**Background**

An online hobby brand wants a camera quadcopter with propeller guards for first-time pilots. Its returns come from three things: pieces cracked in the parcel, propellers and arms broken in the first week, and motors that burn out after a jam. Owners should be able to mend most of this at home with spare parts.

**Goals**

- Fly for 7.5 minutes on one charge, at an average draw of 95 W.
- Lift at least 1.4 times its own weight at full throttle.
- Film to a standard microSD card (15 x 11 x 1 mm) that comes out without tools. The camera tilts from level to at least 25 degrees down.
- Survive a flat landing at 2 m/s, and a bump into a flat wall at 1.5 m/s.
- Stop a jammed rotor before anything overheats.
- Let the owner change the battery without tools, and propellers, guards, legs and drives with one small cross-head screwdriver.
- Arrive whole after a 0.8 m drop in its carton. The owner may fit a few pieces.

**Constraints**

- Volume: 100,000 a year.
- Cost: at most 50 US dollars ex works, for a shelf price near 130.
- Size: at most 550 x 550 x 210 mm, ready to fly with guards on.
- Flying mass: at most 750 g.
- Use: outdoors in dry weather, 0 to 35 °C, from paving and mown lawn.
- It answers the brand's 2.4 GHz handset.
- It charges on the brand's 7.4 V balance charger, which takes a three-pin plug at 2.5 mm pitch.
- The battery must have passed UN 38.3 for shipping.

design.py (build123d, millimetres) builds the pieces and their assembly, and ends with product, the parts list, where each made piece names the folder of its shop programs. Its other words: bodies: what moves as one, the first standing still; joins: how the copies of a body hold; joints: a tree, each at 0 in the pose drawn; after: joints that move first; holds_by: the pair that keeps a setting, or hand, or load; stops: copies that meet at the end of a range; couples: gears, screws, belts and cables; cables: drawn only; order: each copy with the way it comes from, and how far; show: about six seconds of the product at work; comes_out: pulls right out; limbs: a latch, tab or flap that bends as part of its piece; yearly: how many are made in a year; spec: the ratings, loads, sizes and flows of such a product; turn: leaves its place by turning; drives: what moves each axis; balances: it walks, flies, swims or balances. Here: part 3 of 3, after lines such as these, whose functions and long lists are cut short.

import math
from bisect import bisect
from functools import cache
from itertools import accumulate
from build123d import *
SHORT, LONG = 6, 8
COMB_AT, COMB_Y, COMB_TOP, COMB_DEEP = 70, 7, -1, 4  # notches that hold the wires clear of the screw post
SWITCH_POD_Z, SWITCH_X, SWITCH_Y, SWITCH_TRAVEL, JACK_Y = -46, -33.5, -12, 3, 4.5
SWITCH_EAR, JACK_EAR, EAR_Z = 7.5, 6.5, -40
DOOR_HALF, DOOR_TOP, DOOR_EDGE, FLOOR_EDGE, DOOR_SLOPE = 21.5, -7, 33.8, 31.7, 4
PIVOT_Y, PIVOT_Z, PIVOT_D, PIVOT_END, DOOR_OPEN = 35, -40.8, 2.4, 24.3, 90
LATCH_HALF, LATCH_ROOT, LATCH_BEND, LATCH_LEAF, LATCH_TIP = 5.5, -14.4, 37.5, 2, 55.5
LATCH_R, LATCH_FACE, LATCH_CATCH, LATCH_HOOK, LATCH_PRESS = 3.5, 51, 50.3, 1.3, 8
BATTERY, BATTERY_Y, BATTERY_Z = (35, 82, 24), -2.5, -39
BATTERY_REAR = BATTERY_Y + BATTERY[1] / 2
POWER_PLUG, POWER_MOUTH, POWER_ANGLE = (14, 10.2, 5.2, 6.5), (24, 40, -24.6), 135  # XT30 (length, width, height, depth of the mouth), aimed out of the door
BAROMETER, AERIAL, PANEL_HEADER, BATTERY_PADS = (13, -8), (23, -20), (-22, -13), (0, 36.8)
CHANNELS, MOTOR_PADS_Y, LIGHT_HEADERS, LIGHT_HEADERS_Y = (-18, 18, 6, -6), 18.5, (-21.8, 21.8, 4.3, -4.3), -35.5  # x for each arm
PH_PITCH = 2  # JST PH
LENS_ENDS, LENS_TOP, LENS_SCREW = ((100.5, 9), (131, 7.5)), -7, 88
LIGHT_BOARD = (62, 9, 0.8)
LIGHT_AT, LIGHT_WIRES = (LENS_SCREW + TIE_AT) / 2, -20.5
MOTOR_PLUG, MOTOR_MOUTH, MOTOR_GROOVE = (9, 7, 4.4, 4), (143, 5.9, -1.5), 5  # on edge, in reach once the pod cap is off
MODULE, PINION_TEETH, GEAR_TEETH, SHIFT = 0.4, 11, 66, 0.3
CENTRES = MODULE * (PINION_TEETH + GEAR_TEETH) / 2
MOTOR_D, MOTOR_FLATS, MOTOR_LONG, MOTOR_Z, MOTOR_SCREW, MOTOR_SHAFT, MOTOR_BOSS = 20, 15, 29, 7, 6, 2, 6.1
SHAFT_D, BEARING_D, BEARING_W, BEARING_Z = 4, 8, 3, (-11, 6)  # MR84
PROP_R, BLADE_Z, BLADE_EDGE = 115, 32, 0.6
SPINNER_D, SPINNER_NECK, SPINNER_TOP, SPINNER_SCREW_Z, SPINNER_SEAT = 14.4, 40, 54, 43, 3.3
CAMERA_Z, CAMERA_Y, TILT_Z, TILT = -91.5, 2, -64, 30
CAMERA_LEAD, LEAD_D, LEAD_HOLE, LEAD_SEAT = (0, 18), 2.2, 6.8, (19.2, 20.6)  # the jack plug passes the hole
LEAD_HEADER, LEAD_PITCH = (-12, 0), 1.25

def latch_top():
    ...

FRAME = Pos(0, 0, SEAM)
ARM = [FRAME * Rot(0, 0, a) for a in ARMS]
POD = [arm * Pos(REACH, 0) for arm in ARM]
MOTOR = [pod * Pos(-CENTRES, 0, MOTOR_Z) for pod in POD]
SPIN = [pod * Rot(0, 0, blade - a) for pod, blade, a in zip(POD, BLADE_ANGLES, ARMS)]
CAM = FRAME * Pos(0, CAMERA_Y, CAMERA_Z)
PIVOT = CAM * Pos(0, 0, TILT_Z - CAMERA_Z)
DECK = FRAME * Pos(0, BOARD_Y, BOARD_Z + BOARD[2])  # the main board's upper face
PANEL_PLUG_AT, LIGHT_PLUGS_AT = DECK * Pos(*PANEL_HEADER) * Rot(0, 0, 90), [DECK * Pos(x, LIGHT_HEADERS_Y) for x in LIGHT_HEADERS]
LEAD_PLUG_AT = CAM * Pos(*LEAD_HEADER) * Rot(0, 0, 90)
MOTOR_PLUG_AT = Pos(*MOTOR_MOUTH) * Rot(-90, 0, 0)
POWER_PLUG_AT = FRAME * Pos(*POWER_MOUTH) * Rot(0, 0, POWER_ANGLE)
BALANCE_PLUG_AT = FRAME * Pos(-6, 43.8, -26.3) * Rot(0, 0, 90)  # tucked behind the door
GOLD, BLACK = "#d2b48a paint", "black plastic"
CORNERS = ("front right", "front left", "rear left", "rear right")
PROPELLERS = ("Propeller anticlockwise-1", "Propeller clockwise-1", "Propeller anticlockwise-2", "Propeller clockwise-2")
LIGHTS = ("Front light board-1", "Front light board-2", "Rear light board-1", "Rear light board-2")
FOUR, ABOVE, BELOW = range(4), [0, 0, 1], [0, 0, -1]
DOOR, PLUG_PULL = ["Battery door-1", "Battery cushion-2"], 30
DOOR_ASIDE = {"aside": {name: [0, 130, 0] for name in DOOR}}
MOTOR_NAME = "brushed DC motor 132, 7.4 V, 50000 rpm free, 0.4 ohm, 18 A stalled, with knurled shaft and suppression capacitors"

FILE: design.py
def point(place, *at):
    return [round(v, 3) for v in (place * Pos(*at)).position]


def heading(place, *way):
    return [round(a - b, 4) for a, b in zip((place * Pos(*way)).position, place.position)]


def copies(name, count=4):
    return [f"{name}-{k + 1}" for k in range(count)]

def of_arm(name, k, each=1):
    return [f"{name}-{each * k + n + 1}" for n in range(each)]


def made(folder, material, finish):
    return {"folder": folder, "material": material, "finish": finish}


def bought(name, material, finish, grams, **more):
    return {"bought": name, "material": material, "finish": finish, "grams": grams, **more}


def put(names, way, travel):
    return {"put": [names] if isinstance(names, str) else names, "from": way, "travel": travel}


def drive_steps(k):
    """One drive, built on the bench.

    The shaft goes through the upper bearing while a sleeve in the open tube backs its inner ring.
    Then the shaft's top stands on the anvil, and a flat punch seats both rings of the lower bearing at once.
    """
    n, (low, high) = k + 1, zip(of_arm("Bearing outer ring", k, 2), of_arm("Bearing inner ring", k, 2))
    return [
        {"group": f"motor {n}", "steps": [{"put": [f"Motor-{n}", f"Motor shaft-{n}"]}, put(f"Pinion-{n}", ABOVE, 10)]},
        {"group": f"spindle {n}", "steps": [{"put": [f"Rotor shaft-{n}"]}, put(f"Main gear-{n}", ABOVE, 45)]},
        {"group": f"drive {n}", "steps": [
            {"put": [f"Drive carrier-{n}"]}, put(list(high), ABOVE, 8), put(f"@motor {n}", BELOW, 35), put(of_arm("Motor screw", k, 2), ABOVE, 15),
            put(f"@spindle {n}", ABOVE, 35), put(list(low), BELOW, 8), put(f"Shim-{n}", BELOW, 5), put(f"E-clip-{n}", heading(POD[k], 1, 0, 0), 8)]},
        put(f"@drive {n}", ABOVE, 40),
    ]


def rotor_steps(k):
    n = k + 1
    return [put(f"Drive pin-{n}", heading(SPIN[k], 1, 0, 0), 14),
            {**put(f"Lock collar-{n}", ABOVE, 18), "turn": {"at": point(POD[k], 0, 0, 0), "axis": ABOVE, "angle": 90}},
            put(f"Spinner-{n}", ABOVE, 15), put(f"Spinner screw-{n}", heading(SPIN[k], 1, 0, 0), 12)]


def cable(d, colour, *points, body="airframe"):
    """Each point: a frame, a place in it, the way the cable runs there, and its body if that differs."""
    return {"d": d, "finish": f"{colour} plastic", "through": [[(own or [body])[0], point(frame, *at), heading(frame, *way)] for frame, at, way, *own in points]}


def arm_cables(k):
    """Motor and light wires of one arm: the motor pair runs on one side of the screw posts, the light pair on the other.

    The clockwise drives have their motor leads crossed, and a white one in place of the red.
    """
    (long, _, thick, deep), plug, sign = MOTOR_PLUG, ARM[k] * MOTOR_PLUG_AT, (-1, 1, 1, -1)[k]
    terminal, notch_z, out = MOTOR_Z - MOTOR_LONG - 2.2, COMB_TOP - COMB_DEEP + 1.6, (1, 0, 0)
    down = {1: [((-21, 9.6, -3.5), (1, 0.1, -0.7)), ((-12.5, 9, -13), (0.5, -0.1, -1))], -1: [((-22.5, 9.2, -6.2), (1, 0.1, -0.8)), ((-18.6, 8.9, -13), (0, -0.05, -1))]}
    under = [(8.3, terminal + 5.2, (0, 0, -1)), (7, terminal + 1.3, (0, -0.9, -1)), (1, terminal, (0, -1, 0))]
    to_motor = {pole: [*((POD[k], *step) for step in down[pole]), *((POD[k], (5 * pole - CENTRES, y, z), way) for y, z, way in under)] for pole in down}
    wires = []
    for pole, colour in ((1, "red"), (-1, "black")):
        x, y = CHANNELS[k] + 2.6, MOTOR_PADS_Y + 2.3 * pole
        over = (DECK, (x + sign * 3, y - 12, 14 + pole), (0.1 * sign, -1, 0)) if k < 2 else (DECK, (x + sign * 8, y + 10, 20 + pole), (sign, 1, 0))
        wires.append(cable(1.5, colour, (DECK, (x, y, 0), ABOVE), over, (ARM[k], (COMB_AT, COMB_Y, notch_z + 0.8 * pole), (1, 0, -0.1)), (plug, (-long, -1.3 * pole, thick / 2), out)))
        wires.append(cable(1.5, ("black" if pole > 0 else "white") if k % 2 else colour, (plug, (long - deep, -1.3 * pole, thick / 2), out), *to_motor[pole]))
        over = (DECK, (sign * 29 - pole, -38, 15 + pole), (sign, -0.4, 0)) if k < 2 else (DECK, (sign * 16 - pole, -18, 22 + pole), (0.4 * sign, 1, 0))
        wires.append(cable(0.9, colour, (LIGHT_PLUGS_AT[k], (-pole * PH_PITCH / 2, 0, 4 * PH_PITCH), ABOVE), over, (ARM[k], (COMB_AT, -COMB_Y, notch_z + 0.5 * pole), (1, 0, -0.1)),
                           (ARM[k], (LIGHT_AT + LIGHT_WIRES - 7, -4.5 - 1.3 * pole, 1), (1, 0.2, 0.1)), (ARM[k], (LIGHT_AT + LIGHT_WIRES, -1.8 * pole, LENS_TOP + LIGHT_BOARD[2]), BELOW)))
    return wires


def body_cables():
    long, _, high, deep = POWER_PLUG
    wires, level = [], POWER_MOUTH[2] + high / 2
    for pole, colour in ((1, "red"), (-1, "black")):
        y = 45.6 - 1.5 * pole
        wires.append(cable(2.6, colour, (FRAME, (-15, BATTERY_REAR, -34.6 + 1.4 * pole), (-1, 0.45 - 0.2 * pole, 0)), (FRAME, (-26 + pole, y - 1.5, level - 3), ABOVE),
                           (FRAME, (-17, y, level + 5), (1, 0, 0)), (FRAME, (-4, y, level + 0.5), (1, 0, -0.15)), (FRAME, (11 - 1.5 * pole, y + 2, level), (1, 0, 0), "battery plug"),
                           (POWER_PLUG_AT, (long - deep, 2.5 * pole, high / 2), (-1, 0, 0), "battery plug"), body="battery"))  # 70 long, looped beside the door
        wires.append(cable(2.6, colour, (POWER_PLUG_AT, (-long, 2.5 * pole, high / 2), (-1, 0, 0)), (POWER_PLUG_AT, (-long - 8.6, 2.5 * pole, high / 2 + 9), ABOVE),
                           (DECK, (21 + pole, BATTERY_PADS[1] - 3.5 - 2 * pole, 15.5 - 1.5 * pole), (-1, 0.2, 0)), (DECK, (BATTERY_PADS[0] + 3.6 * pole, BATTERY_PADS[1], 0), BELOW)))
    wires.append(cable(1.8, "white", (FRAME, (15, BATTERY_REAR, -37), (0.1, 1, 0.2)), (FRAME, (15.5, 44.5, -31), (-0.1, 0.1, 1)), (FRAME, (9, 44.3, -25.4), (-1, 0, 0)),
                       (BALANCE_PLUG_AT, (0, 0, 0), (0, 1, 0)), body="battery"))
    leads = [*((x, JACK_Y, EAR_Z + 9, colour) for x, colour in ((-2.4, "red"), (0, "black"), (2.4, "yellow"))), *((0, SWITCH_Y + y, EAR_Z + 6, "blue") for y in (0, 3))]
    for n, (x, y, z, colour) in enumerate(leads, -2):
        wires.append(cable(1, colour, (FRAME, (SWITCH_X + x, y, z), ABOVE), *((PANEL_PLUG_AT, (n * PH_PITCH, out, 4 * PH_PITCH + up), way)
                                                                                for out, up, way in ((10, 0, ABOVE), (5, 5, (0, -1, 0)), (0, 0, BELOW)))))
    wires.append(cable(LEAD_D, "#e6e6e6", (FRAME, (SWITCH_X, JACK_Y, SWITCH_POD_Z - 21), BELOW), (FRAME, (SWITCH_X + 6, JACK_Y + 6, SWITCH_POD_Z - 29), (1, 1, 0)),
                       (CAM, (-18, 17, 24), (0.7, 0.3, 1), "camera"), (CAM, (-7.5, 18.5, 30), (1, 0, 0), "camera"),
                       (CAM, (*CAMERA_LEAD, LEAD_SEAT[1] + 2), BELOW, "camera"), (CAM, (*CAMERA_LEAD, LEAD_SEAT[0] - 1), BELOW, "camera"),
                       *((CAM, (x, y, 11.6), (-2, -3, 0), "camera") for x, y in ((-3.7, 12.5), (-8.3, 5.5))), (LEAD_PLUG_AT, (0, 0, 4 * LEAD_PITCH), BELOW, "camera")))
    wires.append(cable(0.4, "#c8862a", (CAM, (0, -20.6, 3), (0, 1, 0)), (CAM, (0, -13, 0), (0, 0.5, -1)), body="camera"))
    return wires


product = {
    "name": "Camera quadcopter with propeller guards",
    "yearly": 100000,
    "pieces": {
        "Lower shell": made("lower_shell", "ABS", GOLD),
        "Upper shell": made("upper_shell", "ABS", GOLD),
        "Pod cap": made("pod_cap", "ABS", GOLD),
        "Motor cup": made("motor_cup", "ABS", GOLD),
        "Battery door": made("battery_door", "ABS", GOLD),
        "Battery tray": made("battery_tray", "ABS", BLACK),
        "Light lens": made("light_lens", "PC", "clear"),
        "Arm window": made("arm_window", "PC", "#3a3a3e plastic"),
        "Leg": made("leg", "PP", BLACK),
        "Propeller guard": made("guard", "PP", BLACK),
        "Drive carrier": made("carrier", "PA6-GF30", "#2c2822 plastic"),
        "Main gear": made("main_gear", "acetal (POM)", "white plastic"),
        "Pinion": made("pinion", "brass C360", "brass"),
        "Rotor shaft": {**made("rotor_shaft", "stainless steel 304", "stainless steel"),
                        "threads": [{"male": False, "d": 1.6, "pitch": 0.35, "from": [SHAFT_D / 2, 0, SPINNER_SCREW_Z], "to": [-SHAFT_D / 2, 0, SPINNER_SCREW_Z]}]},
        "Propeller anticlockwise": made("propeller_ccw", "PP", "#26262a plastic"),
        "Propeller clockwise": made("propeller_cw", "PP", "#26262a plastic"),
        "Lock collar": made("lock_collar", "acetal (POM)", BLACK),
        "Spinner": made("spinner", "ABS", "chrome"),
        "Camera bracket": made("camera_bracket", "ABS", BLACK),
        "Camera upper shell": made("camera_upper_shell", "ABS", BLACK),
        "Camera lower shell": made("camera_lower_shell", "ABS", BLACK),
        "Bezel": made("bezel", "ABS", "chrome"),
        "Main board": made("main_board", "FR4", "red plastic"),
        "Front light board": made("front_light_board", "FR4", "white plastic"),
        "Rear light board": made("rear_light_board", "FR4", "white plastic"),
        "Battery cushion": made("battery_cushion", "foam", "black foam"),
        "Barometer foam": made("barometer_foam", "foam", "black foam"),
        "Warning label": made("warning_label", "PC", "#f4c430 plastic"),
        "Motor": bought(MOTOR_NAME, "steel", "zinc steel", 26,
                        threads=[{"male": False, "d": 2, "pitch": 0.4, "from": [way * MOTOR_SCREW, 0, 0], "to": [way * MOTOR_SCREW, 0, -4]} for way in (-1, 1)]),
        "Motor shaft": bought(MOTOR_NAME, "steel", "steel", 0.9),
        "Motor socket": bought("two-pin wire connector, 7 A, keyed: socket with panel groove", "PA6", "white plastic", 0.3),
        "Motor plug": bought("two-pin wire connector, 7 A, keyed: plug", "PA6", "white plastic", 0.3),
        "Bearing outer ring": bought("ball bearing MR84ZZ 4 x 8 x 3", "steel", "steel", 0.4),
        "Bearing inner ring": bought("ball bearing MR84ZZ 4 x 8 x 3", "steel", "steel", 0.2),
        "Shim": bought("shim ring 4 x 6 x 0.3", "steel", "steel", 0.03),
        "E-clip": {"bought": "DIN6799 3.2"},
        "Drive pin": {"bought": "ISO2338 1.5x10"},
        "Battery": bought("lithium polymer battery pack 2S 7.4 V 2 Ah 25C, with protection, thermistor and balance lead", "ABS", "#e8e8e4 plastic", 112),
        "Battery socket": bought("two-pole power connector XT30, 30 A peak, keyed: socket with ear", "PA6", "red plastic", 1.2),
        "Battery plug": bought("two-pole power connector XT30, 30 A peak, keyed: plug", "PA6", "red plastic", 1),
        "Balance plug": bought("three-pin wire connector XH, keyed: plug", "PA6", "white plastic", 0.3),
        "Light socket": bought("two-pin board connector PH, 2 A, keyed: socket", "PA6", "white plastic", 0.1),
        "Light plug": bought("two-pin board connector PH, 2 A, keyed: plug", "PA6", "white plastic", 0.1),
        "Panel socket": bought("five-pin board connector PH, 2 A, keyed: socket", "PA6", "white plastic", 0.25),
        "Panel plug": bought("five-pin board connector PH, 2 A, keyed: plug", "PA6", "white plastic", 0.25),
        "Lead plug": bought("three-pin board connector 1.25 mm, 1 A, keyed: plug", "PA6", "white plastic", 0.05),
        "Board grommet": bought("damping grommet 4 x 6 x 8, 30 Shore A", "silicone", "grey rubber", 0.3),
        "Aerial": bought("wire aerial 2.4 GHz, quarter wave", "copper", "grey plastic", 0.1),
        "Power switch": bought("slide switch SPDT 2 A with ears, 3 mm travel", "steel", "zinc steel", 1),
        "Switch lever": bought("slide switch SPDT 2 A with ears, 3 mm travel", "acetal (POM)", "red plastic", 0.1),
        "Camera socket": bought("jack socket 2.5 mm, three-pole, with ear", "PA6", BLACK, 1),
        "Camera plug": bought("jack plug 2.5 mm, three-pole, moulded on the lead", "PVC", "#e6e6e6 plastic", 1.2),
        "Lead stop": bought("snap-in strain relief, moulded on the camera lead", "TPE", "#e6e6e6 plastic", 0.2),
        "Camera board": bought("WiFi camera module 720p, 7.4 V 2 W, with microSD card and aerial", "FR4", "green plastic", 6),
        "Camera lens": bought("camera lens and sensor module, 1 megapixel", "PC", BLACK, 2.5),
        "Tilt screw": {"bought": "ISO10642 M2.5x25", "finish": "blackened steel"},
        "Tilt nut": {"bought": "ISO10511 M2.5", "finish": "blackened steel"},
        "Spinner screw": {"bought": "ISO7045 M1.6x5"},  # with a locking patch
        "Motor screw": {"bought": "ISO7045 M2x4"},  # with a locking patch
        "Switch screw": {"bought": "TAPPING 2x5"},
        "Board screw": bought(f"tapping screw 2 x {SHORT} with 7 mm flange head", "steel", "zinc steel", 0.3,
                              threads=[{"male": True, "d": 2, "pitch": -0.9, "from": [0, 0, 0], "to": [0, 0, -SHORT]}]),
        **{f"{name} screw": {"bought": f"TAPPING 2x{LONG}"} for name in ("Camera", "Cap", "Neck", "Shell", "Leg", "Tie")},
        **{f"{name} screw": {"bought": f"TAPPING 2x{SHORT}"} for name in ("Carrier", "Cup", "Guard", "Lens", "Tray", "Socket")},
    },
    "bodies": {
        "airframe": ["Lower shell-1"],
        **{f"{CORNERS[k]} rotor": [PROPELLERS[k], *of_arm("Bearing inner ring", k, 2),
                                   *(f"{name}-{k + 1}" for name in ("Rotor shaft", "Main gear", "Shim", "E-clip", "Drive pin", "Lock collar", "Spinner", "Spinner screw"))] for k in FOUR},
        **{f"{CORNERS[k]} armature": [f"Motor shaft-{k + 1}", f"Pinion-{k + 1}"] for k in FOUR},
        "camera": ["Camera upper shell-1", "Camera lower shell-1", "Camera board-1", "Bezel-1", "Camera lens-1", "Lead stop-1", "Lead plug-1", "Tilt screw-1", "Tilt nut-1", *copies("Camera screw")],
        "door": DOOR,
        "battery": ["Battery-1", "Balance plug-1"],
        "battery plug": ["Battery plug-1"],
        "switch lever": ["Switch lever-1"],
    },
    "joins": [
        *(join for k in FOUR for n in [k + 1] for join in (
            [f"Pinion-{n}", f"Motor shaft-{n}", "press"], [f"Main gear-{n}", f"Rotor shaft-{n}", "press"], [f"Arm window-{n}", "Upper shell-1", "glue"],
            [f"Motor plug-{n}", f"Motor socket-{n}", "press"], [f"Light plug-{n}", f"Light socket-{n}", "press"], [f"Light socket-{n}", "Main board-1", "solder"],
            *([ring, f"Drive carrier-{n}", "press"] for ring in of_arm("Bearing outer ring", k, 2)),
            *([ring, f"Rotor shaft-{n}", "press"] for ring in of_arm("Bearing inner ring", k, 2)))),  # a push fit by hand, size on size
        ["Camera plug-1", "Camera socket-1", "press"],  # held by its contact springs
        ["Panel plug-1", "Panel socket-1", "press"], ["Panel socket-1", "Main board-1", "solder"], ["Lead plug-1", "Camera board-1", "press"],
        ["Battery cushion-1", "Battery tray-1", "glue"], ["Battery cushion-2", "Battery door-1", "glue"],
        ["Barometer foam-1", "Main board-1", "glue"], ["Aerial-1", "Main board-1", "solder"], ["Camera lens-1", "Bezel-1", "glue"], ["Camera bracket-1", "Lower shell-1", "snap"],
        ["Lead stop-1", "Camera upper shell-1", "snap"],
        ["Warning label-1", "Upper shell-1", "glue"],
    ],
    "joints": [
        *({"name": f"{CORNERS[k]} rotor", "type": "hinge", "on": "airframe", "moves": f"{CORNERS[k]} rotor", "at": point(POD[k], 0, 0, BLADE_Z), "axis": ABOVE} for k in FOUR),
        *({"name": f"{CORNERS[k]} motor", "type": "hinge", "on": "airframe", "moves": f"{CORNERS[k]} armature", "at": point(MOTOR[k], 0, 0, 0), "axis": ABOVE} for k in FOUR),
        {"name": "camera tilt", "type": "hinge", "on": "airframe", "moves": "camera", "at": point(PIVOT, 0, 0, 0), "axis": [1, 0, 0], "range": [0, TILT],
         "holds_by": ["Camera upper shell-1", "Camera bracket-1"]},
        {"name": "door", "type": "hinge", "on": "airframe", "moves": "door", "at": point(FRAME, 0, PIVOT_Y, PIVOT_Z), "axis": [-1, 0, 0], "range": [0, DOOR_OPEN],
         "after": {"latch": LATCH_PRESS}, "holds_by": ["Battery door-1", "Lower shell-1"]},
        {"name": "battery", "type": "slide", "on": "airframe", "moves": "battery", "at": point(FRAME, 0, BATTERY_Y, BATTERY_Z + BATTERY[2] / 2), "axis": [0, 1, 0], "range": [0, 100],
         "after": {"latch": LATCH_PRESS, "door": DOOR_OPEN, "battery plug": PLUG_PULL}, "comes_out": True},
        {"name": "battery plug", "type": "slide", "on": "battery", "moves": "battery plug", "at": point(POWER_PLUG_AT, 0, 0, POWER_PLUG[2] / 2), "axis": heading(POWER_PLUG_AT, 1, 0, 0),
         "range": [0, PLUG_PULL], "after": {"latch": LATCH_PRESS, "door": DOOR_OPEN}, "comes_out": True},  # pulled out by hand, and then it hangs on the pack's leads
        {"name": "power switch", "type": "slide", "on": "airframe", "moves": "switch lever", "at": point(FRAME, SWITCH_X, SWITCH_Y, EAR_Z - 2), "axis": [0, 1, 0],
         "range": [0, SWITCH_TRAVEL], "holds_by": ["Switch lever-1", "Power switch-1"]},
    ],
    "limbs": [{"name": "latch", "of": "Battery door-1", "box": [[-LATCH_HALF - 0.3, LATCH_BEND, LATCH_ROOT + LATCH_R + 0.8], [LATCH_HALF + 0.3, LATCH_TIP + 1, DOOR_TOP + 2]],
               "at": point(FRAME, 0, LATCH_BEND, latch_top() - LATCH_LEAF / 2), "axis": [-1, 0, 0], "range": [0, LATCH_PRESS]}],
    "stops": [{"joint": "camera tilt", "at": at, "between": ["Camera upper shell-1", "Camera bracket-1"]} for at in (0, TILT)],
    "couples": [{"follows": f"{CORNERS[k]} motor", "drive": f"{CORNERS[k]} rotor", "ratio": -GEAR_TEETH / PINION_TEETH, "between": [f"Pinion-{k + 1}", f"Main gear-{k + 1}"]} for k in FOUR],
    # Motor: 1.37 mV s, 0.4 ohm, 0.55 A idle. In hover a rotor lifts 1.6 N with 24 mN m at 4,050 rpm, on 5 V and 3.7 A, and its motor loses 7.5 W
    # At full throttle it lifts 2.5 N at 5,100 rpm, on 5.6 A; a jammed motor draws 16 A
    "drives": [{"joint": f"{CORNERS[k]} rotor", "by": [f"Motor-{k + 1}", f"Motor shaft-{k + 1}"], "rated": 0.024, "peak": 0.04, "speed": 5100 * 6} for k in FOUR],
    "balances": True,
    # Supply rails
    #   VBAT  7.4 V from the 2 Ah pack, 11.5 A in hover and 23 A at full throttle: 16 AWG pair from the XT30 socket to J1, and on to Q6 alone
    #   VMOT  7.4 V behind the main switch Q6, whose gate the slide switch pulls down through J6: switched off, no motor has a supply
    #   VSW   7.4 V, 0.25 A, through fuse F1: regulator and lights
    #   VCAM  7.4 V, 0.3 A, through its own resettable fuse F6, so that a short in the jack leaves the controller running
    #   +3V3  3.3 V, 50 mA, from U5: controller U1, inertial sensor U2, barometer U3, radio U4, current amplifiers U6 to U9
    # Motors: 7 A fuses F2 to F5, low-side transistors Q1 to Q4 with flyback diodes, J2 to J5, 22 AWG pairs with a plug at each neck
    # U6 to U9 raise the voltage of each motor's 10 milliohm shunt 20 times: 1.1 V at full throttle, 3.2 V when jammed at full throttle
    # A shunt carries only the pulses, so the cut-out follows the duty: U1 ramps each start, and stops a motor that reads over 2 V x duty x duty for 0.3 s
    # Lights: transistor Q5, sockets J7 to J10, 28 AWG pairs. Switch and camera jack: socket J6, five wires. Aerial: AE1
    # With the radio link lost the gates are pulled low and the motors stop; there are no brakes or encoders
    # After switching on and after every stop, U1 holds the gates low until the pilot gives the start command
    # Aerial and pigtails are soldered to the boards on the bench; in the shell the leads are only plugged, and laid in the notches of the arms
    "cables": [*(wire for k in FOUR for wire in arm_cables(k)), *body_cables()],
    "order": [
        {"put": ["Lower shell-1"]},
        {"group": "door", "steps": [{"put": ["Battery door-1"]}, put("Battery cushion-2", [0, -1, 0], 15)]},
        {"put": ["@door"], "turn": {"at": point(FRAME, 0, PIVOT_Y, PIVOT_Z), "axis": [-1, 0, 0], "angle": 60}, "path": [[0, 0, 16], [0, -55, 0], [0, 0, 60]]},
        put(["Power switch-1", "Switch lever-1"], ABOVE, 55), put("Camera socket-1", ABOVE, 55), put(copies("Switch screw", 3), ABOVE, 55),
        {"group": "tray", "steps": [{"put": ["Battery tray-1"]}, put("Battery cushion-1", [0, 1, 0], 90)]}, put("@tray", ABOVE, 50), put(copies("Tray screw"), ABOVE, 50),
        put("Battery socket-1", ABOVE, 40), put("Socket screw-1", ABOVE, 40),
        put(copies("Light lens"), ABOVE, 35), put(list(LIGHTS), ABOVE, 15), put(copies("Lens screw"), ABOVE, 15),
        *(step for k in FOUR for step in drive_steps(k)), put(copies("Carrier screw", 8), ABOVE, 50),
        {"group": "controller", "steps": [
            {"put": ["Main board-1"]}, put([*copies("Light socket"), "Panel socket-1", "Aerial-1", "Barometer foam-1"], ABOVE, 10), put(copies("Board grommet"), ABOVE, 10)]},
        put("@controller", ABOVE, 20), put(copies("Board screw"), ABOVE, 20), put([*copies("Light plug"), "Panel plug-1"], ABOVE, 15),
        put(copies("Motor socket"), ABOVE, 15), *({"put": [f"Motor plug-{k + 1}"], "path": [heading(ARM[k], MOTOR_PLUG[3] + 0.3, 0, 0), [0, 0, 15]]} for k in FOUR),
        put("Upper shell-1", ABOVE, 50), put(copies("Shell screw", 8), BELOW, 55), put(copies("Tie screw"), ABOVE, 30), put(copies("Arm window"), ABOVE, 10), put("Warning label-1", ABOVE, 10),
        put(copies("Pod cap"), ABOVE, 65), put(copies("Cap screw", 8), BELOW, 35), put(copies("Motor cup"), BELOW, 25), put(copies("Neck screw") + copies("Cup screw"), BELOW, 25),
        *(put(f"Propeller guard-{k + 1}", heading(POD[k], 1, 0, 0), 25) for k in FOUR), put(copies("Guard screw", 8), BELOW, 35),
        put(copies("Leg"), BELOW, 20), put(copies("Leg screw", 8), BELOW, 45),
        put(list(PROPELLERS), ABOVE, 25), *(step for k in FOUR for step in rotor_steps(k)),
        {"group": "eye", "steps": [{"put": ["Bezel-1"]}, put("Camera lens-1", [0, 1, 0], 15)]},
        {"group": "camera top", "steps": [{"put": ["Camera upper shell-1"]}, put("Lead stop-1", BELOW, 25)]},
        {"group": "camera", "steps": [
            {"put": ["Camera lower shell-1"]}, put("@eye", ABOVE, 25), put("Camera board-1", ABOVE, 15), put("Lead plug-1", ABOVE, 10), put("@camera top", ABOVE, 25), put(copies("Camera screw"), ABOVE, 40),
            put("Camera bracket-1", ABOVE, 20), put("Tilt nut-1", [1, 0, 0], 15), put("Tilt screw-1", [-1, 0, 0], 35)]},
        {"put": ["@camera"], "path": [[0, -26, 0], [0, 0, -12], [0, -100, 0]]},
        put("Camera plug-1", BELOW, 15),
        {**put("Battery-1", [0, 1, 0], 110), **DOOR_ASIDE}, {**put("Battery plug-1", heading(POWER_PLUG_AT, 1, 0, 0), PLUG_PULL), **DOOR_ASIDE},
        {**put("Balance plug-1", [0, 1, 0], 30), **DOOR_ASIDE},
    ],
    "show": [
        {"move": {"power switch": SWITCH_TRAVEL}, "seconds": 0.5}, {"light": True, "seconds": 0.3}, {"move": {"camera tilt": TILT}, "seconds": 1},
        {"move": {f"{CORNERS[k]} rotor": 2160 * (-1) ** k for k in FOUR}, "seconds": 4, "steady": True}, {"move": {"camera tilt": 0}, "seconds": 0.7},
    ],
    "spec": {"size": [500, 500, 208], "grams": 600, "volts": 7.4, "watts": 95, "run_hours": 0.125},
}
